Subject: Facade cleaning spray drone, 60 a year

Hello,

We are a start-up that cleans facades without lifts or scaffolding. Five building-care crews are waiting to try our service, so we need the first ten aircraft within four months and about 60 a year after that. We want a multirotor drone that sprays a wall through a hose from our pump on the ground.

The pump gives 15 L/min at 100 bar, with pressure peaks of 200 bar. The drone lifts 30 m of filled hose, 5.4 kg, and the jet pushes back with up to 50 N. The hose coupling and our fan nozzles both have G1/4 male threads. The nozzle must sit at least 400 mm ahead of the area that the rotors sweep, and aim at least 20 degrees up and down while the aircraft holds its place. The crew must be able to shut the water by hand at the aircraft.

Take-off mass, hose included, has to stay under 25 kg for our permit. We need 0.26 h in the air with the full hose out. Our chargers take six-cell, 22.2 V lithium packs. Beside steel-framed buildings a compass can't be trusted, yet the drone must keep its heading and its distance from the wall.

It works in spray and rain, so please design for IP55, and for 3 g landings on paving. Between jobs it rides complete in a van bay 2,000 mm long, 900 mm wide and 700 mm high. Crews set it up by hand, without tools.

We aim at a cost of €9,000 per aircraft and €3,000 for all tooling. A small machining and sheet-metal shop will build it. They have no carbon laminate, and one fitter does the assembly.

Regards,
Operations

## Design

**What has to be lifted**

I aim at 17 kg without the hose. Aluminium tubes and plates bring my estimate nearer 18.9 kg, still to be weighed, so I size for that: 18.9 + 5.4 = 24.3 kg, or 238 N. Each of four rotors then hovers at 60 N.

The jet's 50 N acts at the nozzle. I size the boom and its brace for a 50 N knock there as well. An arm must carry 150 N of peak thrust.

**Rotors: few and large**

| Option | Result at 24.3 kg |
|---|---|
| Four 610 mm rotors | Hover power rises by 762/610 to about 3,660 W: 12.8 min, too short |
| Six 610 mm rotors | Nearly the same disc area as four of 762 mm, and some hope after a motor failure, but six pods and folds to buy and stow |
| **Four 762 mm rotors** | 2,930 W; chosen |

Two 22 Ah six-cell packs in series suit the chargers and give 44.4 V. Using 80%, 44.4 × 22 × 0.8 / 2,930 = 0.267 h. Hover takes an estimated 2.1 N m a rotor; the bought motor pod is rated at 2.5 N m and peaks at 5 N m. The price of four rotors is that a dead motor brings the aircraft down. The crews' instructions therefore have the ground that it could fall on fenced off and kept clear of people, crew included, in every flight. Whether each site allows that must be asked of the buyer; if not, it needs rotors to spare, as a parachute would open too late at the heights that 30 m of hose allows.

The motors stand 650 mm from the centre. Neighbours are 919 mm apart, which leaves 157 mm between blade tips for the lance.

**Getting the jet past the rotors**

| Option | Why it wins or loses |
|---|---|
| Fixed nozzle, aimed by tilting the aircraft | 20 degrees of tilt pushes it to or from the wall with 238 × tan 20° = 87 N |
| Long boom held only by the deck | A 50 N knock puts about 35 N m into the 112 × 2 mm deck spine behind the boom: about 470 MPa, past yield |
| **Braced boom with a tilting wand** | Chosen |

The boom is 25 × 2 mm square tube. A 14 × 1 mm brace runs from the front crossbar to the pin of a collar, 606 mm out. It sees about 540 N (50 × (1 + 1.5 × 719/464) / sin 18°) and buckles at 2,070 N. The hose enters the boom through a slot in its side; 50 N sideways at the nozzle gives about 70 MPa there.

The wand drops 24 degrees and rises 35: the 20 asked for, plus the 15 that the aircraft leans forward to hold its place against 50 N with no hose lifted (50 N against 185 N). A rise of 24 would leave only about 9, or 13 with the full hose. The tip housing's roof is cut back 4 mm to let the yoke up.

The wand turns in two plain bushes. Recoil runs along it through the pivot, so the servo holds its weight, about 0.5 N m against 1.05 N m rated, and bends the hose behind it, which is to be tested. A servo saver slips at 3.2 N m, or 9 N up or down at the nozzle. At full tilt the recoil pitches the aircraft with about 25 N m, which the rotors meet with 14 N each. Upward, it also presses the aircraft down with 29 N, so the front rotors then lift up to (238 + 29)/4 + 14, about 80 N each, at 2.8 N m.

**Arms that stow without unplugging**

Plug-in arms would need a heavy-current connector each, handled in the wet. Folding arms keep their leads whole. A hinge pin alone would carry 150 N × 305 mm = 46 N m with play, so the pin only guides. A sleeve screws onto the fork, M50 × 1.5, and draws a cone on the tongue home until the butt faces are clamped. About seven turns free it. A spring wire in a flute stops it from unscrewing.

Three arms fold 138 degrees into sprung cradles. The front right one folds 105 degrees the other way, clear of the lance, and is strapped.

The arm tubes are 40 × 1.5 mm to suit the pod's clamp. At the frame clamp, 150 N × 514 mm gives 46 MPa.

**Water, packs and landing gear**

The hose hangs from a coupling 19 mm behind the centre, so its 54 N pitches the aircraft by only 1 N m. A bent hanger takes the pull. A pipe leads to a ball valve with a knob on the right, and a second hose follows the brace and boom.

The packs lie on a rear tray and balance the lance. At 3 g the two 16 × 2 mm rails see 49 MPa, and the 18 × 1.5 mm legs 55 MPa.

**Materials and processes at 60 a year**

| Pieces | Material | Process | What it asks of the shape |
|---|---|---|---|
| Frame and deck plates | 6061-T6, 2 mm | Laser-cut; all but the top plate anodised | Flat; edges broken by hand |
| Arm tubes, legs, crossbars, rails, skids, boom, brace | 6061-T6 | Sawn; all but the brace drilled in jigs; the boom's slot milled | Straight stock sizes |
| Arm clamps, leg sockets, lock sleeves, yoke | 6061-T6 | Milled or turned | Few set-ups |
| Fold forks and tongues | 7075-T6 | Turned, then milled | Round bodies |
| Brackets, hanger, tray | 5052-H32 | Laser-cut, bent | Inside radius 2 mm |
| Canopy | ASA | Vacuum-formed, routed | Draft, no undercut |
| Posts, tees, cradles, catches, tip housing, knob | PA12 | Laser-sintered | Fits drilled afterwards where they matter |
| Wand, union, nozzle holder, pipe | 316 stainless | Sawn, turned, threaded | Spanner flats on the threaded pieces |
| Seals and boots | EPDM, foam | Cut from sheet | One thickness |

Moulds for the PA12 pieces would use up the tooling money and the four months. The canopy gets the one forming tool.

**Sensing and wiring**

Two satellite antennas 450 mm apart give heading without the compass. A radar over the boom's root measures the wall. Both are bought, as are the pods, propellers, packs, valve, servo and controllers.

Each motor has a 35 A fuse on the distribution board, and its leads run inside the arm. The antenna and radar cables are tied to the posts and enter through plugged grommets in the floor.

**Assembly and service**

The fitter starts with the bottom plate, inlet and landing gear, then the electronics, and clamps in arms built on the bench. Upper plate, canopy and posts follow, then deck and lance as one unit, the brace, the packs, and the propellers last. A capped M8 socket in the belly carries USB for set-up and logs, because the canopy comes off only after the deck.

**Check against the brief**

| Target | Verdict |
|---|---|
| Under 25 kg with hose | 24.3 kg estimated; to be weighed |
| 0.26 h | 0.267 h calculated with the water off; about 0.23 h with the jet fully up, so missed there: it needs less mass or packs with more energy per kilogram |
| Nozzle 400 mm ahead | Met: 421 mm at full upward tilt, 454 mm at full downward tilt, 484 mm level |
| Aim 20 degrees each way | Met by the wand's travel: 35 − 15 = 20 up at the greatest lean, and at least 24 down, as the lean only adds to that; the servo must bend the hose hardest at 35 degrees, to be tested there |
| 15 L/min, 100 bar, 200 bar peaks | Bought fittings rated 250 bar; mean hoop stress at most 54 MPa at 200 bar, in the nozzle holder, against 205 MPa yield; 30 m of DN6 hose takes about 40 bar at 15 L/min, so the nozzle must be sized for what is left |
| 50 N recoil | The boom takes it, at about 70 MPa even sideways against 240 MPa yield; at full upward tilt two rotors need up to 2.8 N m against 2.5 N m rated, so the pods need a higher rating |
| G1/4 threads, hand shut-off, 22.2 V packs | Met: G1/4 female ports, ball valve, six-cell packs; effort on the valve's knob at 100 bar to be tested |
| Heading and wall distance | To be tested |
| IP55 | To be tested |
| 3 g landing | Tubes hold landing level, at up to about 75 MPa against 240 MPa yield; landing on one skid end to be worked out, sintered joints to be tested |
| Van bay | Met: about 1,775 × 800 × 630 mm, arms folded, within 2,000 × 900 × 700 mm |
| Set-up without tools | Sleeves, strap and plugs work by hand; the clamping force that a hand-tight sleeve gives against 46 N m has to be worked out |
| First ten in four months | One simple forming tool to wait for, besides jigs, cutting dies and bought parts; to be confirmed. At 60 a year the fitter has under a week for each, to be timed |
| €9,000 and €3,000 | Not costed, quotes still needed; served by stock tube, sintered pieces and a single forming tool |

Known weak spots: a knock of about 45 N across the nozzle bends the wand at its root thread, before the boom suffers; it needs a thicker root. The balance point is an estimated 24 mm behind the rotors' middle, and sliding the tray corrects only part of it, so more weight must move forward. Reaching the electronics means lifting off the deck and lance.

design.py (build123d, millimetres) builds the pieces and their assembly, and ends with product, the parts list, where each made piece names the folder of its shop programs. Its other words: bodies: what moves as one, the first standing still; joins: how the copies of a body hold; joints: a tree, each at 0 in the pose drawn; stops: copies that meet at the end of a range; cables: drawn only; order: each copy with the way it comes from, and how far; show: about six seconds of the product at work; bends: pressed aside as the other moves; carries: the load of its use; yearly: how many are made in a year; spec: the ratings, loads, sizes and flows of such a product; drives: what moves each axis; tools: tool points with their payload; balances: it walks, flies, swims or balances; harnesses: wires and cables with their ends, holds and runs, cut to length. Part 1 of 4:

FILE: design.py
"""Hose-fed facade cleaning quadcopter: four folding arms, a braced lance with a tilting wand, two packs on a rear tray.

X runs along the lance and Y to the left. Heights are measured from the plane of the arms, which AIR lifts off the floor.
"""
import math
from functools import cache

from build123d import *


FORE, AFT, LEFT, RIGHT, UP, DOWN = (1, 0, 0), (-1, 0, 0), (0, 1, 0), (0, -1, 0), (0, 0, 1), (0, 0, -1)
ORIGIN, SIDES = (0, 0, 0), (1, -1)
QUARTERS = [(1, 1), (-1, 1), (-1, -1), (1, -1)]
STANDING = (Align.CENTER, Align.CENTER, Align.MIN)

# Threads, fasteners and fits. Screws into metal get medium thread locker, but for the canopy's, which their rubber washers hold;
# water threads without a sealing ring get anaerobic hydraulic sealant; tubes are abraded, degreased and bonded with toughened epoxy
PITCH = {3: 0.5, 4: 0.7, 5: 0.8}
CLEAR = {3: 3.4, 4: 4.5, 5: 5.5}
CAP_HEAD = {3: (5.5, 3, 2.5), 4: (7, 4, 3), 5: (8.5, 5, 4)}  # ISO 4762: across, high, key
BUTTON_HEAD = {3: (5.7, 1.65, 2), 4: (7.6, 2.2, 2.5), 5: (9.5, 2.75, 3)}  # ISO 7380
LOCK_NUT = {3: (5.5, 2.4, 4), 4: (7, 3.2, 5), 5: (8, 4.7, 6.2)}  # ISO 10511: flats, hexagon, height
G14_D, G14_PITCH, G14_CORE, G14_L = 13.157, 1.337, 11.8, 12  # ISO 228 G1/4, stud to ISO 1179
G18_D, G18_PITCH, G18_CORE, G18_L = 9.728, 0.907, 8.8, 8  # ISO 228 G1/8, stud to ISO 1179
PORT_TAP, PORT_DRILL = 2.5, 5  # how far a water port is tapped and drilled past its stud
SMA_D, SMA_PITCH, SMA_HOLE, SMA_BARREL = 6.35, 0.706, 6.5, 6  # SMA jack to IEC 61169-15, 1/4-36; the barrel left free for a coupling nut
RIVET_D, RIVET_HOLE, RIVET_HEAD, RIVET_BULB, RIVET_GRIP = 3.2, 3.3, 6.5, 4.6, 3.65
TAPPING_D, TAPPING_L, TAPPING_PILOT = 2.9, 9.5, 2.3
INSERT = {3: (4, 4), 4: (5.6, 8.1)}  # heat-set: hole, length; drawn without the knurls that melt into the wall
PRINT_PLAY, GLUE_PLAY, SLIDE_PLAY, SOFT_GRIP, LEAD_IN, SLIT = 0.3, 0.2, 0.1, 2.5, 0.5, 1.5

ARM_ANGLES = {"front left": 45, "rear left": 135, "rear right": 225, "front right": 315}
SPINS = (-1, 1, -1, 1)  # 1: anticlockwise from above
MOTOR_R, FOLD_R = 650, 345
ARM_D, ARM_WALL = 40, 1.5
ARM_BORE = ARM_D - 2 * ARM_WALL
STUB_R = (78, 306)
STUB_RIVETS, POD_RIVETS = (265, 293), (562, 572)
TONGUE_RIVETS = 379  # a ring of four under the sleeve: they set the rotor's axis upright and back up the bond
STUB_DRAIN, STUB_DRAIN_D = 238, 3  # lets out what gets in at the fold
SEAL_T, SEAL_HOLE, SEAL_D = 8, 8, ARM_BORE + SOFT_GRIP  # squeezed by 14% between the leads and the stub
BOOT_D, BOOT_T, BOOT_FOOT, BOOT_R = 50, 20, 27.5, 145  # fills the canopy's notch down to the floor, squeezed by a third
ARM_PIN_D, ARM_PIN_L = 4, 8  # keeps a stub from twisting or sliding in its clamps

# Fold: fork and tongue on an upright pin. The sleeve is a union nut: it screws onto the fork and draws the tongue's cone home, so the
# butt faces are clamped and the pin, which has play in the tongue's eye, carries nothing in flight
FOLD_THREAD, FOLD_PITCH, FOLD_THREAD_Z = 50, 1.5, (-24, -12)  # greased
FITTING_D, FITTING_L, FITTING_BORE = 44, 102, 36
NOSE_D, NOSE_BORE, NOSE_L = 48, 24, 9
FLANGE_L, CONE_L, SPIGOT_L, SPIGOT_BORE = 26, 2.5, 40, 32  # the cone is 45 degrees a side
PIN_D, PIN_L, PIN_Y, PIN_BED, PIN_PLAY = 5, 24, 17, 0.03, 0.15  # bedded in the fork with retaining compound; play in the tongue
KNUCKLE, KNUCKLE_ROUND, KNUCKLE_CHAMFER = 5.5, 5, 2
TONGUE_W, FORK_GAP, NOTCH_Y, NOTCH_DEPTH, NOTCH_ROUND = 11, 11.2, 7, 20, 5.2
FOLD_WAYS = (1, 1, 1, -1)  # 1: anticlockwise from above; the front right hinge is riveted on upside down, to fold away from the lance
FOLD_ANGLE, FOLD_BACK = 138, 105  # into a cradle; the front right arm against its rest, outside its folded neighbour
OUTER_R = (FOLD_R + FLANGE_L, 598)
SLEEVE_D, SLEEVE_L, SLEEVE_GRIP, SLEEVE_TAIL_D = 56, 68, 50, 49
SLEEVE_CLEAR, SLEEVE_LIP, SLEEVE_LIP_BORE = 43.4, 5, 40.4  # it passes over the rivets' heads, and its lip rides on the tube
SLEEVE_Z, SLEEVE_THREAD_L, SLEEVE_RELIEF, SLEEVE_TRAVEL = -23, 10, (50.5, 4), 51
SLEEVE_R = FOLD_R + SLEEVE_Z
FLUTES, FLUTE_D, FLUTE_DEPTH = 12, 12, 1
FLUTE_R = SLEEVE_D / 2 + FLUTE_D / 2 - FLUTE_DEPTH
CATCH_R, CATCH_W, CATCH_D, CATCH_REACH, CATCH_H, CATCH_BOLT_Y = 301, 17, 50, 42, 34, 35
REST_Y, REST_H = (31, 39), 16  # the nose on the front right catch that its folded arm stops on
PAWL_D, PAWL_SEAT, PAWL_LUG = 1.6, 14, 8  # spring wire that rises into a flute from below
PAWL_LEGS, PAWL_DIP, PAWL_FLARE, PAWL_BEND = (32, 10, 7), 20, 25, 4
PAWL_R = (SLEEVE_D / 2 - FLUTE_DEPTH + PAWL_D / 2 + PAWL_LEGS[1] * math.sin(math.radians(PAWL_DIP))
          + 2 * PAWL_BEND * (1 - math.cos(math.radians(PAWL_DIP))))
CRADLE_R, CRADLE_W, CRADLE_D, CRADLE_T, CRADLE_BOLT_Y = 214, 36, 47, 14, 30
CRADLE_WAIST, STOW_STRAP_Y, STOW_STRAP_W = (-12, 16), -33, 16  # the strap that ties the front right arm to its rest is kept here
CRADLE_HORNS = [(CRADLE_WAIST[0], -15), (CRADLE_WAIST[0], -86, 30), (-29, -116, 20), (-38, -131, 2), (-33, -138, 2), (-10, -120),
                (31, -95), (33, -76, 4), (CRADLE_WAIST[1], -55, 20), (CRADLE_WAIST[1], -15)]
CLIP_D, CLIP_SEAT, CLIP_LUG = 3.5, 22, 10  # spring wire in a cradle: the pod presses it 7 mm aside and snaps past
CLIP_LEGS, CLIP_DIP, CLIP_FLARE, CLIP_BEND, POD_WAY_OUT = (72, 27, 10), 30, 40, 9, -45

# Centre frame
PLATE_T, CLAMP_H, CLAMP_W, CLAMP_T, CLAMP_GAP, CLAMP_BOLT_Y = 2, 26, 62, 10, 1, 25.5
CLAMP_R = (85, 131)
FLOOR_Z, BELLY_Z = -CLAMP_H, -CLAMP_H - PLATE_T
BOTTOM_PLATE = (176, 170, 124, 154)  # nose, tail, side and corner, from the centre
UPPER_PLATE, UPPER_OPENING = (150, 150, 119, 140), (82, 82, 82, 75)
GASKET_W = 3.4
PLATE_GROMMET, BOOM_GROMMET, GROMMET_FLANGE, GROMMET_PLAY = (16, 12, 21), (12, 8, 16), 2, 0.2  # across groove, bore and flange
BUNG_D, BUNG_HOLE, BUNG_Z, FOAM_T = 14.4, 3, FLOOR_Z - PLATE_T / 2, 4  # closes a grommet round 3.5 to 5 mm; the radar's cable is taped up to that
BREATHER_XY, BREATHER_HOLE, BREATHER = (-140, -55), 5, (12, 0.5)  # lets the barometer feel the outside air
GROMMETS = {"servo": (152, 0), "radar": (32, 98), "antennas": (-32, -98)}
TIE_BRIDGES = {"servo": (138, 0, 0), "radar": (12, 94, 45), "lamp": (-92, 0, 0), "service": (96, -27, -15)}  # x, y, the cable's way
TIE_HOLE, TIE_SPAN = 3.5, 8

# Canopy: three outlines that cut one another, with rounded edges
CANOPY_SIDE = [(-177, -60), (183, -60), (177, 30), (70, 72), (-135, 72), (-170, 45)]
CANOPY_FRONT = [(131, -60), (127, 0), (123, 32), (113, 48), (20, 86)]
CANOPY_CORNER = [(161, -60), (155, 32), (100, 91)]
CANOPY_RIM, CANOPY_WALL, CANOPY_ROUND, CANOPY_NOTCH = -40, 2.1, 8, 48  # the wall is what a 4 mm sheet draws down to
CANOPY_DRAFT = math.degrees(math.atan2(CANOPY_SIDE[1][0] - CANOPY_SIDE[2][0], CANOPY_SIDE[2][1] - CANOPY_SIDE[1][1]))
FLANK_AT, FLANK_SIZE, FLANK_DRAFT = (6, 125.5, -6), (128, 70), 3  # a sunk panel in each side, which runs out toward the shoulder
LUG_W, LUG_L, LUG_Y, LUG_SCREW = 12, 22, 30, 16
LENS_D, LENS_RIM, LENS_T, LENS_Z, LENS_BED = 12, 15, 1.5, 0, 0.5
CANOPY_WASHER = (7, 1)

# Top deck
DECK_Z, DECK_T = 100, 2
POST_R, POST_T, POST_BOLT_Y, POST_EAR, POST_SCREW_Y = 176, 18, 31, 9.5, 17
POST_OUTLINE = [(40, CLAMP_GAP / 2), (40, 14, 3), (11, 38, 10), (11, 80, 8), (24, 90, 2), (24, DECK_Z)]
TIE_SLOT = (36, 2, 4.5)  # through each ear of a post's cap: from the middle, wide, high
TOP_PLATE = [(98, 56), (-78, 56, 14), (-83, 250, 20), (-132, 240, 18), (-152, 185, 60), (-160, 70, 200)]
FRONT_BAR = [(182, 72, 40), (166, 118, 30), (126, 148, 12), (101, 152, 5), (98, 56)]
ANTENNA_X, ANTENNA_Y, ANTENNA_D, ANTENNA_H, BULKHEAD_L = -110, 225, 27, 58, 3 + SMA_BARREL
ANTENNA_SOCKET, BULKHEAD_THREAD, SMA_NUT = 8.5, 11, (8, 2)  # an antenna seats on the mating face, its rim clear of the deck
RADAR_X, RADAR_SIZE, RADAR_SCREWS, RADAR_SCREW_Z = 160, (16, 88, 54), (-34, 0, 34), 13
RADAR_SOCKET = (RADAR_SIZE[0] / 2, RADAR_SIZE[1] / 2 + 2, 12)  # M5
RADAR_FOOT, RADAR_FLANGE, BRACKET_T, BEND_R = 58, 20, 2, 2

# Motor pod: 8120 outrunner over its controller
POD_D, POD_Z, POD_WALL, POD_DECK = 88, (-22, 17), 2.5, 4
NECK_X, NECK_SEAT, NECK_LUG, NECK_SCREWS, NECK_SCREW_Z = (-99, -47), OUTER_R[1] - MOTOR_R, 7, (-90, -76), -22.5
BELL_Z, BELL_WALL, BELL_TOP, BELL_BOSS = (18, 46), 1, 3, (32, 6)
BELL_SEAM, BELL_DISH = (40, 0.8, 0.4), (22, 33, 1)  # under the cap: height, wide, deep; in its top: from, to, deep
FLUX_RING_T, FLUX_RING_LIP = 1.7, 2.5  # under the seam the bell's wall is steel and closes the magnets' flux; its lip is pressed and bonded into the cap
STATOR_D, STATOR_YOKE, STATOR_BORE, STATOR_Z, STATOR_TEETH, TOOTH_W, MAGNETS = 81, 58, 52, (20, 40), 36, 2.4, 42
BEARING_BORE, BEARING_D, BEARING_W, BEARING_Z = 12, 24, 6, (17, 33)  # 6901
POD_LAMP, POD_COVER_T, POD_COVER_SCREW = (-38, 0, -24), 2, 27.5

# Folding propeller, 30 x 11 inch
PROP_D, BLADE_PIVOT, BLADE_ROOT_D, BLADE_ROOT_T, BLADE_SWING = 762, 25, 24, 7, 94
HUB_T, HUB_CAP_T, HUB_W, HUB_D, HUB_BLOCK, HUB_SCREW, WASHER_T = 7.5, 4, 24, 42, 24, 8, 1
HUB_H = HUB_T + BLADE_ROOT_T + 2 * WASHER_T
BLADE_ROWS = [(18, 22, 6, 0), (40, 32, 7, 10), (70, 56, 7, 20), (110, 68, 6.5, 18), (170, 62, 5, 13), (240, 50, 4, 9.5),
              (300, 38, 3, 8), (335, 28, 2.2, 7), (PROP_D / 2 - BLADE_PIVOT, 16, 1.6, 6.5)]  # from the pivot: chord, thickness, twist

# Landing gear
LEG_X, LEG_Y, LEG_LEAN, LEG_D, LEG_WALL = 72, 99, 15, 18, 1.5
LEAN_SIN, LEAN_COS = math.sin(math.radians(LEG_LEAN)), math.cos(math.radians(LEG_LEAN))
LEG_TOP, CROSS_DOWN, SKID_DOWN = 10, 87, 441  # along the leg
SOCKET_D, SOCKET_BASE, SOCKET_L, SOCKET_BOLT, SOCKET_SCREW, SOCKET_RELIEF = 48, 15, 50, 36, 13.5, (14, 3, 11.7)
SOCKET_BORE = LEG_D + SLIDE_PLAY
TEE_D, TEE_L, TEE_REACH, TEE_SEAT, TEE_BOLT = 25, 40, 42, 14, 30
SKID_D, SKID_WALL, SKID_L, SKID_TEE_D, FOAM_D, FOAM_L = 20, 1, 626, 26, 32, 218
TEE_SPOT_D = 8  # flat seats for a skid's bolt and nut
FOAM_WALL = (FOAM_D - SKID_D + SOFT_GRIP) / 2
RAIL_D, RAIL_WALL, RAIL_X, RAIL_Y, RAIL_DROP = 16, 2, (-384, 90), 32, 20
RAIL_BOLT, RAIL_SLEEVE = 22, 30  # rails and crossbars are bolted level, through their neutral axes
TUBE_PLUG_L, TUBE_PLUG_SKIN, TUBE_PLUG_RIB, TUBE_PLUG_RIBS = 11, 1.2, 0.9, (2.4, 4.8, 7.2, 9.6)  # ribs drawn as the tube bends them
CROSS_Z = BELLY_Z - CROSS_DOWN * LEAN_COS
CROSS_Y = LEG_Y + CROSS_DOWN * LEAN_SIN
RAIL_Z = CROSS_Z - RAIL_DROP
RING_D, RING_W, TRAY_BOLT_Y, TRAY_EAR = 23, 24, 16, 6
ARM_Z = FOAM_D / 2 + SKID_DOWN * LEAN_COS - BELLY_Z

# Tray and packs; places along the tray count from its rear wall
TRAY_X, TRAY_L, TRAY_W, TRAY_T, TRAY_WALL = -396, 244, 224, 1.5, 33
TRAY_Z = RAIL_Z + RING_D / 2
TRAY_SHELF = [(-30, TRAY_W / 2, 12), (-30, 36, 6), (-52, 28, 6)]
TRAY_CLAMPS, STRAPS, VENTS, VENT, VENT_PITCH = (28, 206), (61, 182), (102, 180), (44, 10), 20
STRAP_W, STRAP_T, STRAP_SLOT = 20, 1.5, (26, 4)
PACK_X, PACK_Y, PACK_L, PACK_CAP, PACK_CELLS, PACK_LEAD_Z = 4, 60, 235, (42, 78, 62), (74, 58), 20
BEACON_X, BEACON_SIZE = -33, (32, 50, 13)

# Lance
BOOM_W, BOOM_WALL, BOOM_X = 25, 2, (20, 945)
BOOM_Z = DECK_Z - BOOM_W / 2
BOOM_SCREWS = (50, 82, 114, 142)
RIVET_NUT_D, RIVET_NUT_L, RIVET_NUT_HEAD, RIVET_NUT_BULB = 7, 10, 8, 9  # M5 with a small countersunk head, as set
BOOM_SOCKET, CORNER_RELIEF = BOOM_W + PRINT_PLAY, 2  # in the sintered collar and tip housing, before their bolts draw them shut
HOSE_SLOT_X, HOSE_SLOT, LINER_T, LEAD_HOLE, LEAD_EXIT_X = 562, (104, 20), 1.2, 9, 560
BRACE_D, BRACE_WALL, BRACE_TOP, FOOT_REACH = 14, 1, (606, 62), 27
BRACE_SLOPE = math.degrees(math.atan2(BRACE_TOP[1] - CROSS_Z, BRACE_TOP[0] - LEG_X))
BRACE_L = math.hypot(BRACE_TOP[1] - CROSS_Z, BRACE_TOP[0] - LEG_X) - FOOT_REACH
EYE_T, EYE_TIP, EYE_FLAT, EYE_SHOULDER, EYE_SPIGOT, EYE_HOLE = 8, 7, 13, 20, 22, 5.1
CLEVIS_W, CLEVIS_D = 20, 17
BRACE_PIN, BRACE_PIN_HOLE, PIN_RING = (5, 26), (2, 22), (22, 1.5)
COLLAR_X, COLLAR_WALL, COLLAR_BOLT = (14, 42), 3.5, (32, 3)  # from the brace's pin
COLLAR_RIVETS = (21, 35)  # they take the brace's push along the boom

# Tip module, about the wand's pivot
TIP_X, WAND_TILT, WAND_SWEEP = 975, 2, (24, 35)  # the sweep: down, up; the aircraft leans forward against the recoil
TIP_REAR, TIP_FRONT, TIP_H, TIP_WALL, TIP_ROOF, TIP_STOP = -59, 23, 38, 2.5, 4, (22, 44)
TIP_ROOF_CUT = 0  # the bay's roof ends here, behind its floor, so that the wand rises further than it drops
TIP_BOX_Y, TIP_CHEEK_Y, TIP_BOSS = (-73, -19.7), (16.4, 20.7), (24, 29)
TIP_PINCH, TIP_EAR, TIP_JAW_X, TIP_LEAD_X, TIP_HOSE_HOLE = (-47, 26), 15, -38, -44, 18
TIP_FLOOR, TIP_DRAIN, TIP_DRAIN_D = 2, (-22, -25), 3
TIP_LOCK_X, TIP_LOCK_HOLE = -52, 3.2  # a screw's end enters the boom, in case the pinch bolt works loose
TIP_COVER_SCREWS = [(x, side * 14) for x in (TIP_REAR + 5, TIP_FRONT - 5) for side in SIDES]
SERVO_Y, SERVO_X, SERVO_W, SERVO_Z = -46.9, (-30.3, 10.1), 20, (-15.4, 10)  # standard servo, low profile
SERVO_EARS, SERVO_EAR_T, SERVO_COLLAR, SPLINE_D, SPLINE_TOP = (-37.4, 17.2), 2.5, (13, 1.6), 5.9, 15.4
SERVO_SCREWS = [(x, side * 5) for x in (-34.85, 14.65) for side in SIDES]
SERVO_LEAD_Z = SERVO_Z[0] + 4
SAVER_D, SAVER_L, SAVER_SPLINE, SAVER_RECESS = 20, 10, 3.5, (6.2, 3)
YOKE_SQUARE, SQUARE_PLAY = 7, 0.1
SHAFT_D, SHAFT_L, SHAFT_FLANGE, SHAFT_SQUARE, SHAFT_PLAY = 10, 7, 3, (YOKE_SQUARE - SQUARE_PLAY, 5.5), 0.04
DRIVE_PIN_D, DRIVE_PIN_L, DRIVE_PIN_R = 3, 6, 7
YOKE_X, YOKE_W, YOKE_H, YOKE_GAP, YOKE_BRIDGE, YOKE_SCREW_X = (-8, 72), 30, 26, 18, 52, 62
PIVOT_BUSH, DRIVE_BUSH = (5, 7, 11), (SHAFT_D, 12, 18)  # bore, seat, flange: the two carry the wand, and the servo only turns it
BUSH_L, BUSH_FLANGE, PIVOT_SHOULDER, PIVOT_THREAD = 5, 1, 6, 5
UNION_D, UNION_L, UNION_FLANGE, UNION_GROOVE, WATER_BORE = 17, 26, (20, 6), (15, 5), 5
WAND_D, WAND_WALL, WAND_L, WAND_PITCH, WAND_THREAD = 10, 2.5, 240, 1, 10
WAND_X = YOKE_X[1] + UNION_FLANGE[1] - WAND_THREAD
HOLDER_D, HOLDER_L, HOLDER_NECK, NOZZLE_D, NOZZLE_L = 18, 36, (14, 8), 17, 16
HOLDER_X = WAND_X + WAND_L - WAND_THREAD
UNION_FLATS, WAND_FLATS, HOLDER_FLATS = 17, (9, WAND_L - 22, 8), (15, 16)  # for spanners: across, place, long
HOSE_D, FERRULE_D, FERRULE_L, FITTING_HEX, SWIVEL_NECK, SWIVEL_COLLAR = 11, 14, 22, 6, 9, 11

# Water inlet under the frame
INLET_X, WATER_Z, VALVE_Y = -19, -92, -75
ELBOW_W, ELBOW_REACH, ELBOW_SHANK, ELBOW_NUT = 24, 24.5, (20, 1.5, 9), (26, 6)  # the bulkhead's shank: M20 x 1.5, long
PIPE_D, GALLERY_D, PIPE_SEAT = 10, 7, (15, 30)  # cutting-ring ends to ISO 8434-1, 10L
HANGER_W, HANGER_SPAN, HANGER_FLANGE, HANGER_BOLT, HANGER_HOLE = 56, 72, 17, (18, 9), ELBOW_SHANK[0] + 0.5
HANGER_H = BELLY_Z - WATER_Z + ELBOW_W / 2 + BRACKET_T
HANGER_BOLTS = [(x * HANGER_BOLT[0], y * (HANGER_SPAN / 2 + HANGER_BOLT[1])) for x, y in QUARTERS]
VALVE_ENDS, VALVE_W, VALVE_BALL, VALVE_BONNET, STEM_D, STEM_SQUARE, STEM_L = (-26, 26), 28, 16, (26, 28), 8, 5.5, (38, 50)
VALVE_X = INLET_X + ELBOW_REACH - VALVE_ENDS[0]
VALVE_SCREW, VALVE_BRACKET, VALVE_BRACKET_BOLT = 7, (26, 16, BELLY_Z - WATER_Z + VALVE_W / 2), 10.5  # the bracket: wide, flange, deep
HOSE_CONE, SWIVEL_THREAD = (10, 2.6), 9  # G1/4 swivel nut on a 60 degree cone, ISO 8434-6
KNOB_D, KNOB_Y, KNOB_T, KNOB_FLUTES, KNOB_WASHER = 50, 33, 20, 10, (25, 1.5)
COUPLER_D, COUPLER_L, HOSE_PLUG_L, NIPPLE = 26, 52, 62, (12, 22)
LOCK_BALL_D, LOCK_BALL_R, LOCK_BALL_Z = 4, 7.2, 8

# Electrics
BOARD, BOARD_T, STANDOFF_H, STANDOFF_XY = (68, 68, 72, 73), 2, 8, (46, 42)
BOARD_Z = FLOOR_Z + STANDOFF_H
MOTOR_SOCKET, PACK_PADS, PACK_PAD_HOLE, REGULATOR_SOCKET = (13, 60), (-56, 7), 5.6, (57, 0)
CURRENT_SOCKET = (-22, 33)
PAD_SIZE, PAD_XY, CONTROLLER_SIZE = (16, 16, FOAM_T), (26, 14), (72, 48, 20)
CONTROLLER_Z = BOARD_Z + BOARD_T + PAD_SIZE[2]
CONTROLLER_PORTS = {**{f"motor {k + 1}": (26 * x, 17 * y, 2) for k, (x, y) in enumerate(QUARTERS)},
                    "radio": (-4, 17, 4), "position": (4, -17, 4), "lamp": (-24, 0, 4), "power": (26, 0, 6),
                    "radar": (4, 6, 4), "servo": (6, -6, 2), "current": (-15, 17, 2), "service": (15, -17, 4)}  # x, y, pins of a JST GH socket
REGULATOR_XY, REGULATOR_SIZE = (106, 0), (50, 36, 14)
RADIO_XY, RADIO_SIZE, RADIO_JACKS = (-22, 101), (40, 28, 12), ((-14, 10), (12, -10))
AERIAL_XY, AERIAL_D, AERIAL_L = ((10, 112), (135, 45)), 10, 108  # two dipoles hang under the belly, in the pilot's line of sight
SERVICE_XY, SERVICE_THREAD, SERVICE_BODY, SERVICE_NUT, SERVICE_CAP = (135, -45), (8, 1, 12), (12, 8), (11, 3), (11, 9, 6)  # M8 to IEC 61076-2-104
RTK_XY, RTK_SIZE, RTK_SMA = (29, -101), (38, 30, 27), (6, 22)  # the SMA sockets: to each side, high
LAMP_XY, LAMP_SIZE = (-161, 0), (12, 30, 36)
SOCKET_XY, POWER_SOCKET, POWER_SOCKET_SCREW, POWER_PLUG = (-114, 26), (32, 18, 12), 21, (28, 14, 28)
POWER_PINS, POWER_PIN, POWER_SHROUD, POWER_KEY = 13, (8, 8), 12, (3, 2, 5)  # the pins are on the aircraft's side, sunk in its shroud
PLUG_PLAY, PLUG_SEAL, PLUG_SEAL_Z = 0.4, (1, 2), -10

# Frames of reference
AIR = Pos(0, 0, ARM_Z)
TURNS = [Rot(0, 0, angle) for angle in ARM_ANGLES.values()]
ARMS = [AIR * turn for turn in TURNS]
FOLDS = [arm * Pos(FOLD_R, 0, 0) * Rot(90 - 90 * way, 0, 0) for arm, way in zip(ARMS, FOLD_WAYS)]
CRADLES = [arm * Pos(CRADLE_R, 0, 0) for arm in ARMS[1:]]
PODS = [arm * Pos(MOTOR_R, 0, 0) for arm in ARMS]
HUBS = [pod * Pos(0, 0, BELL_Z[1]) * Rot(0, 0, 90) for pod in PODS]
PIVOTS = [hub * Rot(0, 0, turn) * Pos(BLADE_PIVOT, 0, 0) for hub in HUBS for turn in (0, 180)]
LEG_SEATS = [AIR * Pos(side * LEG_X, 0, BELLY_Z) * Rot(0, 0, turn) * Pos(0, LEG_Y, 0) for side in SIDES for turn in (0, 180)]
LEGS = [seat * Rot(LEG_LEAN, 0, 0) for seat in LEG_SEATS]
SKIDS = [leg * Pos(-side * LEG_X, 0, -SKID_DOWN) for leg, side in zip(LEGS, SIDES)]
TRAY = AIR * Pos(TRAY_X, 0, TRAY_Z)
PACKS = [TRAY * Pos(PACK_X, side * PACK_Y, TRAY_T) for side in SIDES]
POWER_SOCKETS = [AIR * Pos(SOCKET_XY[0], side * SOCKET_XY[1], FLOOR_Z) * Rot(0, 0, 90 - side * 90) for side in SIDES]
FOOT = AIR * Pos(LEG_X, 0, CROSS_Z) * Rot(0, -BRACE_SLOPE, 0)
BRACE = FOOT * Pos(FOOT_REACH, 0, 0)
COLLAR = AIR * Pos(BRACE_TOP[0], 0, BRACE_TOP[1])
TIP = AIR * Pos(TIP_X, 0, BOOM_Z)
SERVO = TIP * Pos(0, SERVO_Y, 0) * Rot(-90, 0, 0)
WAND = TIP * Rot(0, -WAND_TILT, 0)
INLET = AIR * Pos(INLET_X, 0, WATER_Z)
HANGER = AIR * Pos(INLET_X, 0, BELLY_Z - HANGER_H) * Rot(0, 0, 90)
VALVE = AIR * Pos(VALVE_X, VALVE_Y, WATER_Z)
VALVE_MOUNT = AIR * Pos(VALVE_X, VALVE_Y + VALVE_W / 2, BELLY_Z)
LYING = Rot(0, 90, 0)  # lays a piece's Z axis along X


# ---------------------------------------------------------------- shared features

def facing(at, way):
    """A place whose Z axis points that way."""
    return Plane(at, z_dir=way).location


def both(size):
    return -size / 2, size / 2


def about_x(half):
    """A whole outline from its half on one side of the first axis."""
    return [*half, *((x, -y, *r) for x, y, *r in reversed(half))]


def about_y(half):
    return [*half, *((-x, y, *r) for x, y, *r in reversed(half))]


def outline(corners, plane=Plane.XY):
    """A sketch through corners (x, y) or (x, y, radius)."""
    with BuildSketch(plane) as sketch:
        Polygon(*(corner[:2] for corner in corners), align=None)
        for x, y, radius in (corner for corner in corners if len(corner) == 3):
            fillet(sketch.vertices().sort_by_distance((x, y, 0))[0], radius)
    return sketch.sketch


def octagon(nose, tail, side, corner, radius=3):
    reach = corner * math.sqrt(2)
    return about_x([(nose, reach - nose, radius), (reach - side, side, radius), (side - reach, side, radius), (-tail, reach - tail, radius)])


def turned(section, mode=Mode.ADD):
    """Revolves corners (radius, z) about Z."""
    revolve(outline(section, Plane.XZ), Axis.Z, mode=mode)


def boss(d, length, at=ORIGIN, along=UP, mode=Mode.ADD):
    with Locations(facing(at, along)):
        Cylinder(d / 2, length, align=STANDING, mode=mode)


def bore(d, depth, at=ORIGIN, along=UP):
    boss(d, depth, at, along, Mode.SUBTRACT)


def seat(d, depth, at=ORIGIN, along=UP):
    """A bore with a lead-in at its mouth."""
    bore(d, depth, at, along)
    with Locations(facing(at, along)):
        Cone(d / 2 + LEAD_IN, d / 2 - LEAD_IN, 2 * LEAD_IN, align=STANDING, mode=Mode.SUBTRACT)


def block(xs, ys, zs, mode=Mode.ADD):
    with Locations((sum(xs) / 2, sum(ys) / 2, sum(zs) / 2)):
        Box(*(abs(high - low) for low, high in (xs, ys, zs)), mode=mode)


def hexagon(flats, length, at=ORIGIN, along=UP, mode=Mode.ADD):
    with BuildSketch(Plane(at, z_dir=along)) as sketch:
        RegularPolygon(flats / 2, 6, major_radius=False)
    extrude(sketch.sketch, length, mode=mode)


def case(size, radius, plane=Plane.XY, mode=Mode.ADD):
    """A box with rounded upright corners that stands on the plane."""
    with BuildSketch(plane) as sketch:
        RectangleRounded(*size[:2], radius)
    extrude(sketch.sketch, size[2], mode=mode)


def spanner_flats(across, xs, zs):
    """Two spanner flats that face +Y and -Y."""
    for side in SIDES:
        block(xs, (side * across / 2, side * across), zs, Mode.SUBTRACT)


def hole(at, along, d, depth, **more):
    return {"at": tuple(at), "along": tuple(along), "d": d, "depth": depth, **more}


def tapped(at, along, size, tap_depth, depth=None):
    return hole(at, along, size - PITCH[size], depth or tap_depth + 4 * PITCH[size], tap=size, tap_depth=tap_depth)


def water_port(at, along, d, core, stud, **more):
    return hole(at, along, core, stud + PORT_DRILL, tap=d, tap_depth=stud + PORT_TAP, **more)


def cross_hole(centre, along, d, across, **more):
    """A hole right through a tube or boss."""
    return hole(Vector(centre) - Vector(along) * across / 2, along, d, across + d, **more)


def drill(holes):
    for h in holes:
        bore(h.get("ream", h["d"]), h["depth"], h["at"], h["along"])
        if "countersink" in h:
            with Locations(facing(h["at"], h["along"])):
                Cone(h["countersink"] / 2, 0, h["countersink"] / 2, align=STANDING, mode=Mode.SUBTRACT)
        if "tap" in h:
            bore(h["tap"], h["tap_depth"], h["at"], h["along"])


def tube(d, wall, ends, holes=()):
    """A length of tube along X."""
    with BuildPart() as piece:
        with BuildSketch(Plane.YZ.offset(ends[0])):
            Circle(d / 2)
            Circle(d / 2 - wall, mode=Mode.SUBTRACT)
        extrude(amount=ends[1] - ends[0])
        drill(holes)
    return piece.part


def plan(place):
    return place.position.X, place.position.Y


# ---------------------------------------------------------------- centre frame and canopy

def canopy_wall(end, y, z, inset=0):
    """A place on the canopy's nose (end 1) or tail (end -1), with X pointing out of it."""
    foot_x, foot_z = CANOPY_SIDE[end > 0]
    reach = abs(foot_x) - (z - foot_z) * math.tan(math.radians(CANOPY_DRAFT)) - inset / math.cos(math.radians(CANOPY_DRAFT))
    return Rot(0, 0, 90 - end * 90) * Pos(reach, y, z)


OUT_OF_WALL = Rot(0, 90 - CANOPY_DRAFT, 0)
LUGS = [canopy_wall(end, side * LUG_Y, FLOOR_Z + LUG_W / 2, CANOPY_WALL) for end, side in QUARTERS]
CANOPY_SCREWS = [lug * OUT_OF_WALL * Pos(0, 0, CANOPY_WALL) for lug in LUGS]
LENS = canopy_wall(-1, 0, LENS_Z) * OUT_OF_WALL
CANOPY_HOLES = [hole(place.position, -Plane(place).z_dir, d, 4 * CANOPY_WALL)
                for place, d in [*((screw, CLEAR[3]) for screw in CANOPY_SCREWS), (LENS, LENS_D)]]
LUG_HOLES = [tapped(ORIGIN, -Plane(OUT_OF_WALL).z_dir, 3, 8), tapped((-LUG_SCREW, 0, -LUG_W / 2), UP, 3, 8, LUG_W + 2)]
CLAMP_BOLTS = [turn * Pos(r, side * CLAMP_BOLT_Y, 0) for turn in TURNS for r in CLAMP_R for side in SIDES]
SADDLE_HOLES = [*(tapped((side * CLAMP_BOLT_Y, y, 0), way, 4, CLAMP_H / 2)
                  for y, way in ((CLAMP_GAP / 2, LEFT), (CLAMP_H, RIGHT)) for side in SIDES),
                hole((0, CLAMP_H, 0), RIGHT, ARM_PIN_D - 0.2, ARM_PIN_L + 2, ream=ARM_PIN_D - 0.02)]
CAP_HOLES = [hole((side * CLAMP_BOLT_Y, CLAMP_H, 0), RIGHT, CLEAR[4], CLAMP_H + 2) for side in SIDES]
SOCKET_SCREWS = [place * Pos(x * SOCKET_SCREW, y * SOCKET_SCREW, PLATE_T) for place in LEG_SEATS for x, y in QUARTERS]
STANDOFFS = [(x * STANDOFF_XY[0], y * STANDOFF_XY[1]) for x, y in QUARTERS]
POWER_SOCKET_SCREWS = [place * Pos(side * POWER_SOCKET_SCREW, 0, -PLATE_T) for place in POWER_SOCKETS for side in SIDES]
LUG_SCREWS = [lug * Pos(-LUG_SCREW, 0, -LUG_W / 2 - PLATE_T) for lug in LUGS]
INLET_BOLTS = [*(plan(HANGER * Pos(x, y)) for x, y in HANGER_BOLTS),
               *(plan(VALVE_MOUNT * Pos(side * VALVE_SCREW, VALVE_BRACKET_BOLT)) for side in SIDES)]


def make_bottom_plate():
    with BuildPart() as plate:
        with BuildSketch():
            add(outline(octagon(*BOTTOM_PLATE)))
            with Locations(*map(plan, CLAMP_BOLTS), *INLET_BOLTS):
                Circle(CLEAR[4] / 2, mode=Mode.SUBTRACT)
            with Locations(*STANDOFFS, *map(plan, SOCKET_SCREWS + POWER_SOCKET_SCREWS + LUG_SCREWS)):
                Circle(CLEAR[3] / 2, mode=Mode.SUBTRACT)
            with Locations(*AERIAL_XY):
                Circle(SMA_HOLE / 2, mode=Mode.SUBTRACT)
            with Locations(SERVICE_XY):
                Circle((SERVICE_THREAD[0] + GROMMET_PLAY) / 2, mode=Mode.SUBTRACT)
            with Locations(BREATHER_XY):
                Circle(BREATHER_HOLE / 2, mode=Mode.SUBTRACT)
            with Locations(*GROMMETS.values()):
                Circle((PLATE_GROMMET[0] + GROMMET_PLAY) / 2, mode=Mode.SUBTRACT)
            with Locations(*map(plan, POWER_SOCKETS)):
                RectangleRounded(POWER_SOCKET[0] + 1, POWER_SOCKET[1] + 1, 3, mode=Mode.SUBTRACT)
        extrude(amount=PLATE_T)
    return plate.part


def make_upper_plate():
    with BuildPart() as plate:
        with BuildSketch():
            add(outline(octagon(*UPPER_PLATE)))
            add(outline(octagon(*UPPER_OPENING, radius=10)), mode=Mode.SUBTRACT)
            with Locations(*map(plan, CLAMP_BOLTS)):
                Circle(CLEAR[4] / 2, mode=Mode.SUBTRACT)
            with Locations(*(Pos(x, y) * Rot(0, 0, way) for x, y, way in TIE_BRIDGES.values())), GridLocations(0, TIE_SPAN, 1, 2):
                Circle(TIE_HOLE / 2, mode=Mode.SUBTRACT)
        extrude(amount=PLATE_T)
    return plate.part


def clamp_half(holes):
    with BuildPart() as half:
        block(both(CLAMP_W), (CLAMP_GAP / 2, CLAMP_H), both(CLAMP_T))
        Cylinder(ARM_D / 2, CLAMP_T, mode=Mode.SUBTRACT)
        chamfer(half.edges().filter_by(Axis.Z), LEAD_IN)
        drill(holes)
    return half.part


def make_arm_saddle():
    return clamp_half(SADDLE_HOLES)


def make_arm_cap():
    return clamp_half(CAP_HOLES)


@cache
def canopy_core():
    """The sharp-edged body that lies one edge radius inside the canopy's skin."""
    views = [(CANOPY_SIDE, 0), (about_y(CANOPY_FRONT), 90), (about_y(CANOPY_CORNER), 45), (about_y(CANOPY_CORNER), -45)]
    with BuildPart() as core:
        for corners, angle in views:
            with BuildSketch(Plane.XZ.rotated((0, 0, angle))):
                add(outline(corners))
                offset(amount=-CANOPY_ROUND, kind=Kind.INTERSECTION)
            extrude(amount=FOLD_R, both=True, mode=Mode.INTERSECT if angle else Mode.ADD)
    return core.part


@cache
def canopy_body(inset):
    with BuildPart() as body:
        add(canopy_core())
        offset(amount=CANOPY_ROUND - inset, kind=Kind.ARC)
        for side in SIDES:
            floor = Pos(FLANK_AT[0], 0, FLANK_AT[2]) * Rot(0, 0, 90 - side * 90) * Pos(0, inset - FLANK_AT[1], 0) * Rot(90 - FLANK_DRAFT, 0, 0)
            with BuildSketch(Plane(floor)), Locations((0, FLANK_SIZE[1] / 2)):
                RectangleRounded(*(size + inset / 2 for size in FLANK_SIZE), CANOPY_ROUND)
            extrude(amount=CANOPY_ROUND / 2, taper=-60, mode=Mode.SUBTRACT)
    return body.part


def make_canopy():
    with BuildPart() as canopy:
        add(canopy_body(0))
        add(canopy_body(CANOPY_WALL), mode=Mode.SUBTRACT)
        split(bisect_by=Plane.XY.offset(CANOPY_RIM))
        for angle in ARM_ANGLES.values():  # a notch over each arm
            with BuildSketch(Plane.YZ.rotated((0, 0, angle))):
                with Locations((0, CANOPY_RIM)):
                    SlotCenterToCenter(-2 * CANOPY_RIM, CANOPY_NOTCH, rotation=90)
            extrude(amount=POST_R, mode=Mode.SUBTRACT)
        drill(CANOPY_HOLES)
    return canopy.part


def make_canopy_lug():
    lean = LUG_W / 2 * math.tan(math.radians(CANOPY_DRAFT))
    with BuildPart() as lug:
        extrude(outline([(-LUG_L, -LUG_W / 2), (lean, -LUG_W / 2), (-lean, LUG_W / 2), (-LUG_L, LUG_W / 2)], Plane.XZ), LUG_W / 2, both=True)
        drill(LUG_HOLES)
    return lug.part


def make_canopy_gasket():
    with BuildPart() as gasket:
        with BuildSketch():
            add(outline(octagon(*BOTTOM_PLATE)))
            offset(amount=GASKET_W)
            add(outline(octagon(*BOTTOM_PLATE)), mode=Mode.SUBTRACT)
        extrude(amount=PLATE_T)
    return gasket.part


def make_canopy_washer():
    with BuildPart() as washer:
        boss(*CANOPY_WASHER)
        Hole(1.5)
    return washer.part


def make_cable_bung():
    """Slit with a knife to go round the cable once its plug is through; drawn whole"""
    with BuildPart() as bung:
        boss(BUNG_D, FOAM_T)
        Hole(BUNG_HOLE / 2)
    return bung.part


def make_breather():
    with BuildPart() as breather:
        boss(*BREATHER)
    return breather.part


def make_tail_lens():
    with BuildPart() as lens:
        boss(LENS_RIM, LENS_T)
        boss(LENS_D - GLUE_PLAY, CANOPY_WALL, along=DOWN)
    return lens.part


# ---------------------------------------------------------------- arms

STUB_HOLES = [*(cross_hole((r, 0, 0), LEFT, RIVET_HOLE, ARM_D) for r in STUB_RIVETS),
              *(hole((r, 0, -ARM_D / 2), UP, d, 3 * ARM_WALL) for r, d in ((CLAMP_R[0], ARM_PIN_D + SLIDE_PLAY), (STUB_DRAIN, STUB_DRAIN_D)))]
OUTER_HOLES = [*(cross_hole((r, 0, 0), LEFT, RIVET_HOLE, ARM_D) for r in POD_RIVETS),
               *(cross_hole((TONGUE_RIVETS, 0, 0), way, RIVET_HOLE, ARM_D) for way in (LEFT, UP))]
FORK_HOLES = [cross_hole((0, PIN_Y, 0), FORE, PIN_D - 0.2, ARM_D, ream=PIN_D + PIN_BED),
              *(hole((side * FITTING_D / 2, 0, CATCH_R + CATCH_W / 2 - FOLD_R), (-side, 0, 0), RIVET_HOLE, 7) for side in SIDES),  # either may be up
              *(hole((0, side * FITTING_D / 2, r - FOLD_R), (0, -side, 0), RIVET_HOLE, 6) for r in STUB_RIVETS for side in SIDES)]
TONGUE_HOLES = [cross_hole((0, PIN_Y, 0), FORE, PIN_D - 0.1, TONGUE_W, ream=PIN_D + PIN_PLAY),
                *(cross_hole((0, 0, TONGUE_RIVETS - FOLD_R), way, RIVET_HOLE, ARM_BORE) for way in (LEFT, FORE))]
CATCH_HOLES = [hole((CATCH_W, 0, -PAWL_R), AFT, PAWL_D + GLUE_PLAY, PAWL_SEAT)]
NOSE_R = (NOSE_D - SLIDE_PLAY) / 2
FORK_OUTSIDE = [(NOSE_R - KNUCKLE_CHAMFER, KNUCKLE), (NOSE_R, KNUCKLE - KNUCKLE_CHAMFER), (NOSE_R, FOLD_THREAD_Z[1]),
                (FOLD_THREAD / 2, FOLD_THREAD_Z[1] - 1), (FOLD_THREAD / 2, FOLD_THREAD_Z[0]), (FITTING_D / 2, CATCH_R + CATCH_W - FOLD_R),
                (FITTING_D / 2, LEAD_IN - FITTING_L), (FITTING_D / 2 - LEAD_IN, -FITTING_L)]
FORK_INSIDE = [((ARM_D + GLUE_PLAY) / 2 + LEAD_IN, -FITTING_L), ((ARM_D + GLUE_PLAY) / 2, LEAD_IN - FITTING_L),
               ((ARM_D + GLUE_PLAY) / 2, STUB_R[1] - FOLD_R), (FITTING_BORE / 2, STUB_R[1] - FOLD_R),
               (FITTING_BORE / 2, -NOSE_L - (FITTING_BORE - NOSE_BORE) / 2), (NOSE_BORE / 2, -NOSE_L), (NOSE_BORE / 2, KNUCKLE)]
SPIGOT_R = (ARM_BORE - GLUE_PLAY) / 2
TONGUE_OUTSIDE = [(NOSE_R - KNUCKLE_CHAMFER, -KNUCKLE), (NOSE_R, KNUCKLE_CHAMFER - KNUCKLE), (NOSE_R, FLANGE_L - CONE_L),
                  (NOSE_R - CONE_L, FLANGE_L), (SPIGOT_R, FLANGE_L), (SPIGOT_R, FLANGE_L + SPIGOT_L - LEAD_IN),
                  (SPIGOT_R - LEAD_IN, FLANGE_L + SPIGOT_L)]
TONGUE_INSIDE = [(SPIGOT_BORE / 2 + 1, FLANGE_L + SPIGOT_L), (SPIGOT_BORE / 2, FLANGE_L + SPIGOT_L - 1),
                 (SPIGOT_BORE / 2, NOSE_L + (SPIGOT_BORE - NOSE_BORE) / 2), (NOSE_BORE / 2, NOSE_L), (NOSE_BORE / 2, -KNUCKLE)]
SLEEVE_OUTSIDE = [(SLEEVE_D / 2 - 1, 0), (SLEEVE_D / 2, 1), (SLEEVE_D / 2, SLEEVE_GRIP - 2.5), (SLEEVE_TAIL_D / 2, SLEEVE_GRIP),
                  (SLEEVE_TAIL_D / 2, SLEEVE_L - 1), (SLEEVE_TAIL_D / 2 - 1, SLEEVE_L)]
SLEEVE_SEAT = [*((d / 2, FLANGE_L - CONE_L - SLEEVE_Z + NOSE_R - d / 2) for d in (NOSE_D, SLEEVE_CLEAR)),
               (SLEEVE_CLEAR / 2, SLEEVE_L - SLEEVE_LIP)]


def make_stub_tube():
    return tube(ARM_D, ARM_WALL, STUB_R, STUB_HOLES)


def make_outer_tube():
    return tube(ARM_D, ARM_WALL, OUTER_R, OUTER_HOLES)


def knuckle_waste(way):
    """What is cut from a fitting's end to leave the rounded knuckle; way is the sign of the end's Z."""
    edge, top = PIN_Y - KNUCKLE, way * KNUCKLE
    return outline([(-NOSE_D, 0), (edge, 0), (edge, top, KNUCKLE_ROUND), (NOSE_D, top), (NOSE_D, 2 * top), (-NOSE_D, 2 * top)], Plane.YZ)


def make_fold_fork():
    with BuildPart() as fork:
        turned(FORK_OUTSIDE + FORK_INSIDE)
        extrude(knuckle_waste(1), NOSE_D, both=True, mode=Mode.SUBTRACT)
        block(both(FORK_GAP), (0, NOSE_D), (-NOTCH_DEPTH, KNUCKLE), Mode.SUBTRACT)
        drill(FORK_HOLES)
    return fork.part


def make_fold_tongue():
    with BuildPart() as tongue:
        turned(TONGUE_OUTSIDE + TONGUE_INSIDE)
        extrude(knuckle_waste(-1), NOSE_D, both=True, mode=Mode.SUBTRACT)
        for side in SIDES:  # room for the fork's cheeks
            notch = Plane((side * (TONGUE_W + NOSE_D) / 2, NOTCH_Y + NOSE_D / 2, -KNUCKLE))
            case((NOSE_D, NOSE_D, KNUCKLE + NOTCH_DEPTH), NOTCH_ROUND, notch, Mode.SUBTRACT)
        drill(TONGUE_HOLES)
    return tongue.part


def make_dowel(d, length):
    with BuildPart() as pin:
        boss(d, length)
        chamfer(pin.edges().filter_by(GeomType.CIRCLE), 0.4)
    return pin.part


def make_lock_sleeve():
    with BuildPart() as sleeve:
        turned([(0, SLEEVE_L - SLEEVE_LIP), *SLEEVE_SEAT[::-1], (NOSE_D / 2, 0), *SLEEVE_OUTSIDE, (0, SLEEVE_L)])
        seat(SLEEVE_LIP_BORE, SLEEVE_L, (0, 0, SLEEVE_L), DOWN)
        seat(FOLD_THREAD, SLEEVE_THREAD_L)
        bore(*SLEEVE_RELIEF, (0, 0, SLEEVE_THREAD_L))
        with PolarLocations(FLUTE_R, FLUTES):
            Cylinder(FLUTE_D / 2, SLEEVE_GRIP, align=STANDING, mode=Mode.SUBTRACT)
    return sleeve.part


def make_sleeve_catch():
    with BuildPart() as catch:
        boss(CATCH_D, CATCH_W, along=FORE)
        case((CATCH_W, CATCH_REACH, CATCH_H), 4, Plane((CATCH_W / 2, -CATCH_REACH / 2, -CATCH_H / 2)))
        case((PAWL_LUG, 2 * PAWL_LUG, CATCH_W), 3, Plane((0, 0, PAWL_LUG / 2 - PAWL_R), LEFT, FORE))
        seat(FITTING_D, CATCH_W, (CATCH_W, 0, 0), AFT)
        block((0, CATCH_W), (-CATCH_REACH, 0), both(SLIT), Mode.SUBTRACT)
        bore(CLEAR[4], CATCH_H, (CATCH_W / 2, -CATCH_BOLT_Y, -CATCH_H / 2))
        bore(RIVET_HOLE, CATCH_D, (CATCH_W / 2, 0, 0))
        drill(CATCH_HOLES)
    return catch.part


def make_rest_catch():
    """The front right arm's sleeve catch, with a nose that stops the tongue when that arm is folded."""
    fold = math.radians(FOLD_BACK)
    face = [(FOLD_R - CATCH_R + ((y - PIN_Y) * math.cos(fold) + PIN_Y - NOSE_R) / math.sin(fold), -y) for y in REST_Y]
    with BuildPart() as catch:
        add(make_sleeve_catch())
        extrude(outline([*face, *((CATCH_W - 4, -y) for y in REST_Y[::-1])]), REST_H / 2, both=True)
    return catch.part


def make_spring_wire(d, legs, dip, flare, radius):
    """A straight leg, a ramp down to a nose, and a flared lead-in."""
    with BuildPart() as spring:
        with BuildLine() as path:
            leg = Line((0, 0), (legs[0], 0))
            for angle, length in zip((-dip, dip + flare), legs[1:]):
                bend = JernArc(leg @ 1, leg % 1, radius, angle)
                leg = Line(bend @ 1, bend @ 1 + (bend % 1) * length)
        with BuildSketch(Plane.YZ):
            Circle(d / 2)
        sweep(path=path.line)
    return spring.part


FOLDED_POD = Pos((Pos(-CRADLE_R, 0, 0) * Rot(0, 0, -90) * Pos(FOLD_R, PIN_Y, 0) * Rot(0, 0, FOLD_ANGLE) * Pos(MOTOR_R - FOLD_R, -PIN_Y, 0)).position)

CLIP = (FOLDED_POD * Rot(0, 0, POD_WAY_OUT - CLIP_DIP) * Pos(-CLIP_LEGS[1], (POD_D + CLIP_D) / 2 - CLIP_BEND)
        * Rot(0, 0, CLIP_DIP) * Pos(-CLIP_LEGS[0], CLIP_BEND))  # the foot of its ramp lies on the pod
CLIP_MOUTH = CLIP * facing((CLIP_SEAT, 0, 0), AFT)
CRADLE_HOLES = [hole(CLIP_MOUTH.position, Plane(CLIP_MOUTH).z_dir, CLIP_D + GLUE_PLAY, CLIP_SEAT)]


def make_pod_cradle():
    """Clamps on a stub, and takes the pod of the next arm when that is folded."""
    with BuildPart() as cradle:
        extrude(outline(CRADLE_HORNS), CRADLE_T / 2, both=True)
        with Locations(FOLDED_POD):
            Cylinder(POD_D / 2, CRADLE_T, mode=Mode.SUBTRACT)
        with Locations(CLIP_MOUTH):
            Cylinder(CLIP_LUG / 2, CLIP_SEAT, align=STANDING)
        drill(CRADLE_HOLES)
        boss(CRADLE_D, CRADLE_W, (-CRADLE_W / 2, 0, 0), FORE)
        case((CRADLE_W / 2, CRADLE_BOLT_Y + 6, CRADLE_T), 5, Plane((0, CRADLE_BOLT_Y / 2 + 3, -CRADLE_T / 2)))
        seat(ARM_D, CRADLE_W, (CRADLE_W / 2, 0, 0), AFT)
        block(both(CRADLE_W), (0, CRADLE_D), both(SLIT), Mode.SUBTRACT)
        bore(CLEAR[4], CRADLE_T, (0, CRADLE_BOLT_Y, -CRADLE_T / 2))
    return cradle.part


def make_stow_strap():
    """As it is wound up for flight; its turns are drawn as one"""
    with BuildPart() as strap:
        with BuildSketch(Plane.XZ):
            waist = Rectangle(CRADLE_WAIST[1] - CRADLE_WAIST[0], CRADLE_T)
            offset(amount=STRAP_T)
            add(waist, mode=Mode.SUBTRACT)
        extrude(amount=STOW_STRAP_W / 2, both=True)
    return strap.part


def make_cable_seal():
    """Slit with a knife to go round the leads' potted sleeve once their plugs are through the arm; drawn whole"""
    with BuildPart() as seal:
        boss(SEAL_D, SEAL_T)
        bore(SEAL_HOLE, SEAL_T)
    return seal.part


def make_arm_boot():
    with BuildPart() as boot:
        with BuildSketch():
            Circle(BOOT_D / 2)
            add(outline(about_x([(BOOT_FOOT, BOOT_D / 2, 1), (0, BOOT_D / 2)])))
            Circle((ARM_D - SOFT_GRIP) / 2, mode=Mode.SUBTRACT)
        extrude(amount=BOOT_T)
    return boot.part


# ---------------------------------------------------------------- motor pod and propeller (bought)

def make_pod_housing():
    low, high = POD_Z
    with BuildPart() as housing:
        boss(POD_D, high - low, (0, 0, low))
        fillet(housing.edges().sort_by(Axis.Z)[0], 1.5)
        boss(FITTING_D, NECK_X[1] - NECK_X[0], (NECK_X[0], 0, 0), FORE)
        block((NECK_X[1], -POD_D / 4), both(ARM_BORE - 3), (low + 3, high - 3))
        block((NECK_X[0] + 3, NECK_SCREWS[1] + 6), both(2 * NECK_LUG), (NECK_SCREW_Z - 3.5, 0))
        seat(ARM_D, NECK_SEAT - NECK_X[0], (NECK_X[0], 0, 0), FORE)
        block((NECK_X[0], NECK_SEAT - 6), both(SLIT), (-POD_D, 0), Mode.SUBTRACT)
        for x in NECK_SCREWS:
            bore(CLEAR[3], NECK_LUG, (x, 0, NECK_SCREW_Z), RIGHT)
            bore(CAP_HEAD[3][0] + 0.3, ARM_D, (x, -NECK_LUG, NECK_SCREW_Z), RIGHT)
            bore(3, NECK_LUG, (x, 0, NECK_SCREW_Z), LEFT)
        drill([cross_hole((r - MOTOR_R, 0, 0), LEFT, RIVET_HOLE, FITTING_D) for r in POD_RIVETS])
        bore(POD_D - 2 * POD_WALL, high - low - POD_DECK, (0, 0, low))  # the controller's room
        for x, y in QUARTERS:
            boss(7, high - low - 2, (x * POD_COVER_SCREW, y * POD_COVER_SCREW, low))
            bore(3, 8, (x * POD_COVER_SCREW, y * POD_COVER_SCREW, low))
        hub_top = BEARING_Z[1] + BEARING_W
        boss(STATOR_BORE, hub_top - high, (0, 0, high))
        with Locations((0, 0, high)), PolarLocations((STATOR_BORE + BEARING_D) / 4, 8):
            Cylinder(5, hub_top - high, align=STANDING, mode=Mode.SUBTRACT)
        bore(BEARING_D - 3, hub_top)
        bore(BEARING_D, BEARING_Z[0] + BEARING_W)
        bore(BEARING_D, BEARING_W, (0, 0, BEARING_Z[1]))
    return housing.part


def make_pod_cover():
    with BuildPart() as cover:
        boss(POD_D - 3, POD_COVER_T, (0, 0, POD_Z[0]), DOWN)
        with Locations((6, 0, POD_Z[0] - POD_COVER_T - 1)), GridLocations(0, 6, 1, 8):  # cooling fins
            Box(52, 2, 2)
        for x, y in QUARTERS:
            bore(CLEAR[3], POD_COVER_T, (x * POD_COVER_SCREW, y * POD_COVER_SCREW, POD_Z[0]), DOWN)
    return cover.part


def make_pod_controller():
    with BuildPart() as controller:
        boss(POD_D - 18, 2, (0, 0, POD_Z[0]))
        with Locations((8, 0, POD_Z[0] + 2)), GridLocations(14, 13, 3, 4):  # the bridge's transistors
            Box(10, 9, 2.5, align=STANDING)
        with Locations((-23, 0, POD_Z[0] + 2)), GridLocations(0, 15, 1, 3):  # link capacitors
            Cylinder(6.3, 25, align=STANDING)
    return controller.part


def stator_teeth():
    with BuildSketch(Plane.XY.offset(STATOR_Z[0])) as teeth:
        with PolarLocations((STATOR_D + STATOR_YOKE) / 4 - 0.5, STATOR_TEETH):
            Rectangle((STATOR_D - STATOR_YOKE) / 2, TOOTH_W)
    return teeth.sketch


def make_pod_stator():
    with BuildPart() as stator:
        extrude(stator_teeth(), STATOR_Z[1] - STATOR_Z[0])
        with BuildSketch(Plane.XY.offset(STATOR_Z[0])):
            Circle(STATOR_YOKE / 2)
            Circle(STATOR_BORE / 2, mode=Mode.SUBTRACT)
            with PolarLocations(STATOR_D / 2 - 0.7, STATOR_TEETH):  # pole shoes
                Rectangle(1.2, 2 * TOOTH_W)
        extrude(amount=STATOR_Z[1] - STATOR_Z[0])
    return stator.part


def make_pod_winding():
    inner, outer, low, high = STATOR_YOKE / 2 + 0.5, STATOR_D / 2 - 2, STATOR_Z[0] - 2, STATOR_Z[1] + 2
    with BuildPart() as winding:
        turned([(inner, low), (outer, low), (outer, high), (inner, high)])
        extrude(stator_teeth(), STATOR_Z[1] - STATOR_Z[0], mode=Mode.SUBTRACT)
    return winding.part


def make_pod_bearing():
    with BuildPart() as bearing:
        boss(BEARING_D, BEARING_W)
        bore(BEARING_BORE, BEARING_W)
    return bearing.part


def make_pod_bell():
    high, (seam, wide, deep), (inner, outer, dish) = BELL_Z[1], BELL_SEAM, BELL_DISH
    with BuildPart() as bell:
        turned([(0, high), (POD_D / 2, high, 3), (POD_D / 2, seam + wide / 2), (POD_D / 2 - deep, seam), (POD_D / 2 - BELL_WALL, seam),
                (POD_D / 2 - BELL_WALL, high - BELL_TOP), (0, high - BELL_TOP)])
        turned([(inner, high), (inner + dish, high - dish), (outer - dish, high - dish), (outer, high)], Mode.SUBTRACT)
        boss(*BELL_BOSS, (0, 0, high), DOWN)
        boss(BEARING_BORE + 4, high - BEARING_Z[1] - BEARING_W - 0.05, (0, 0, high), DOWN)
        boss(BEARING_BORE - 0.04, high - BEARING_Z[0] + 1, (0, 0, high), DOWN)  # shaft
        boss(BEARING_BORE + 4, 2, (0, 0, BEARING_Z[0] - 0.05), DOWN)  # its retaining screw
        for x, y in QUARTERS:
            bore(3, BELL_BOSS[1], (x * HUB_SCREW, y * HUB_SCREW, high), DOWN)
    return bell.part


def make_pod_magnet_ring():
    r, low, (seam, wide, deep) = POD_D / 2, BELL_Z[0], BELL_SEAM
    with BuildPart() as ring:
        turned([(r - FLUX_RING_T, low), (r, low), (r, seam - wide / 2), (r - deep, seam), (r - BELL_WALL, seam),
                (r - BELL_WALL, seam + FLUX_RING_LIP), (r - FLUX_RING_T, seam + FLUX_RING_LIP)])
        with BuildSketch(Plane.XY.offset(STATOR_Z[0])):
            with PolarLocations(STATOR_D / 2 + 1.2, MAGNETS):
                Rectangle(1.6, 4.6)
        extrude(amount=STATOR_Z[1] - STATOR_Z[0])
    return ring.part


def make_pod_lamp():
    with BuildPart() as lamp:
        case((20, 26, -15), 8)
        fillet(lamp.edges().group_by(Axis.Z)[0], 6)
    return lamp.part


def hub_plan():
    with BuildSketch() as sketch:
        SlotCenterToCenter(2 * BLADE_PIVOT, HUB_W)
        Circle(HUB_D / 2)
    return sketch.sketch


def hub_holes(pivot_d):
    for x, y in QUARTERS:
        bore(CLEAR[3], HUB_H, (x * HUB_SCREW, y * HUB_SCREW, 0))
    for side in SIDES:
        bore(pivot_d, HUB_H, (side * BLADE_PIVOT, 0, 0))


def make_propeller_hub():
    with BuildPart() as hub:
        extrude(hub_plan(), HUB_T)
        Box(HUB_BLOCK, HUB_BLOCK, HUB_H, align=STANDING)
        hub_holes(5)
    return hub.part


def make_hub_plate():
    with BuildPart() as plate:
        extrude(hub_plan(), HUB_CAP_T)
        hub_holes(5.1)
    return plate.part


def make_blade_washer():
    with BuildPart() as washer:
        boss(BLADE_ROOT_D - 2, WASHER_T)
        bore(5.1, WASHER_T)
    return washer.part


def aerofoil(x, chord, thickness, twist):
    """A cambered section across the blade, its leading edge toward +Y."""
    shape = [(1, 0.06), (0.7, 0.42), (0.35, 0.58), (0.1, 0.38), (0, 0), (0.1, -0.32), (0.35, -0.42), (0.7, -0.22), (1, -0.06)]
    with BuildSketch(Plane.YZ.offset(x).rotated((twist, 0, 0))) as section:
        with BuildLine():
            skin = Spline(*(((0.45 - along) * chord, up * thickness) for along, up in shape))
            Line(skin @ 1, skin @ 0)
        make_face()
    return section.sketch


@cache
def make_blade_ccw():
    with BuildPart() as blade:
        loft([aerofoil(*row) for row in BLADE_ROWS])
        with BuildSketch():
            SlotCenterPoint((BLADE_ROOT_D / 3, 0), (0, 0), BLADE_ROOT_D)
        extrude(amount=BLADE_ROOT_T / 2, both=True)
        Hole(2.55)
    return blade.part
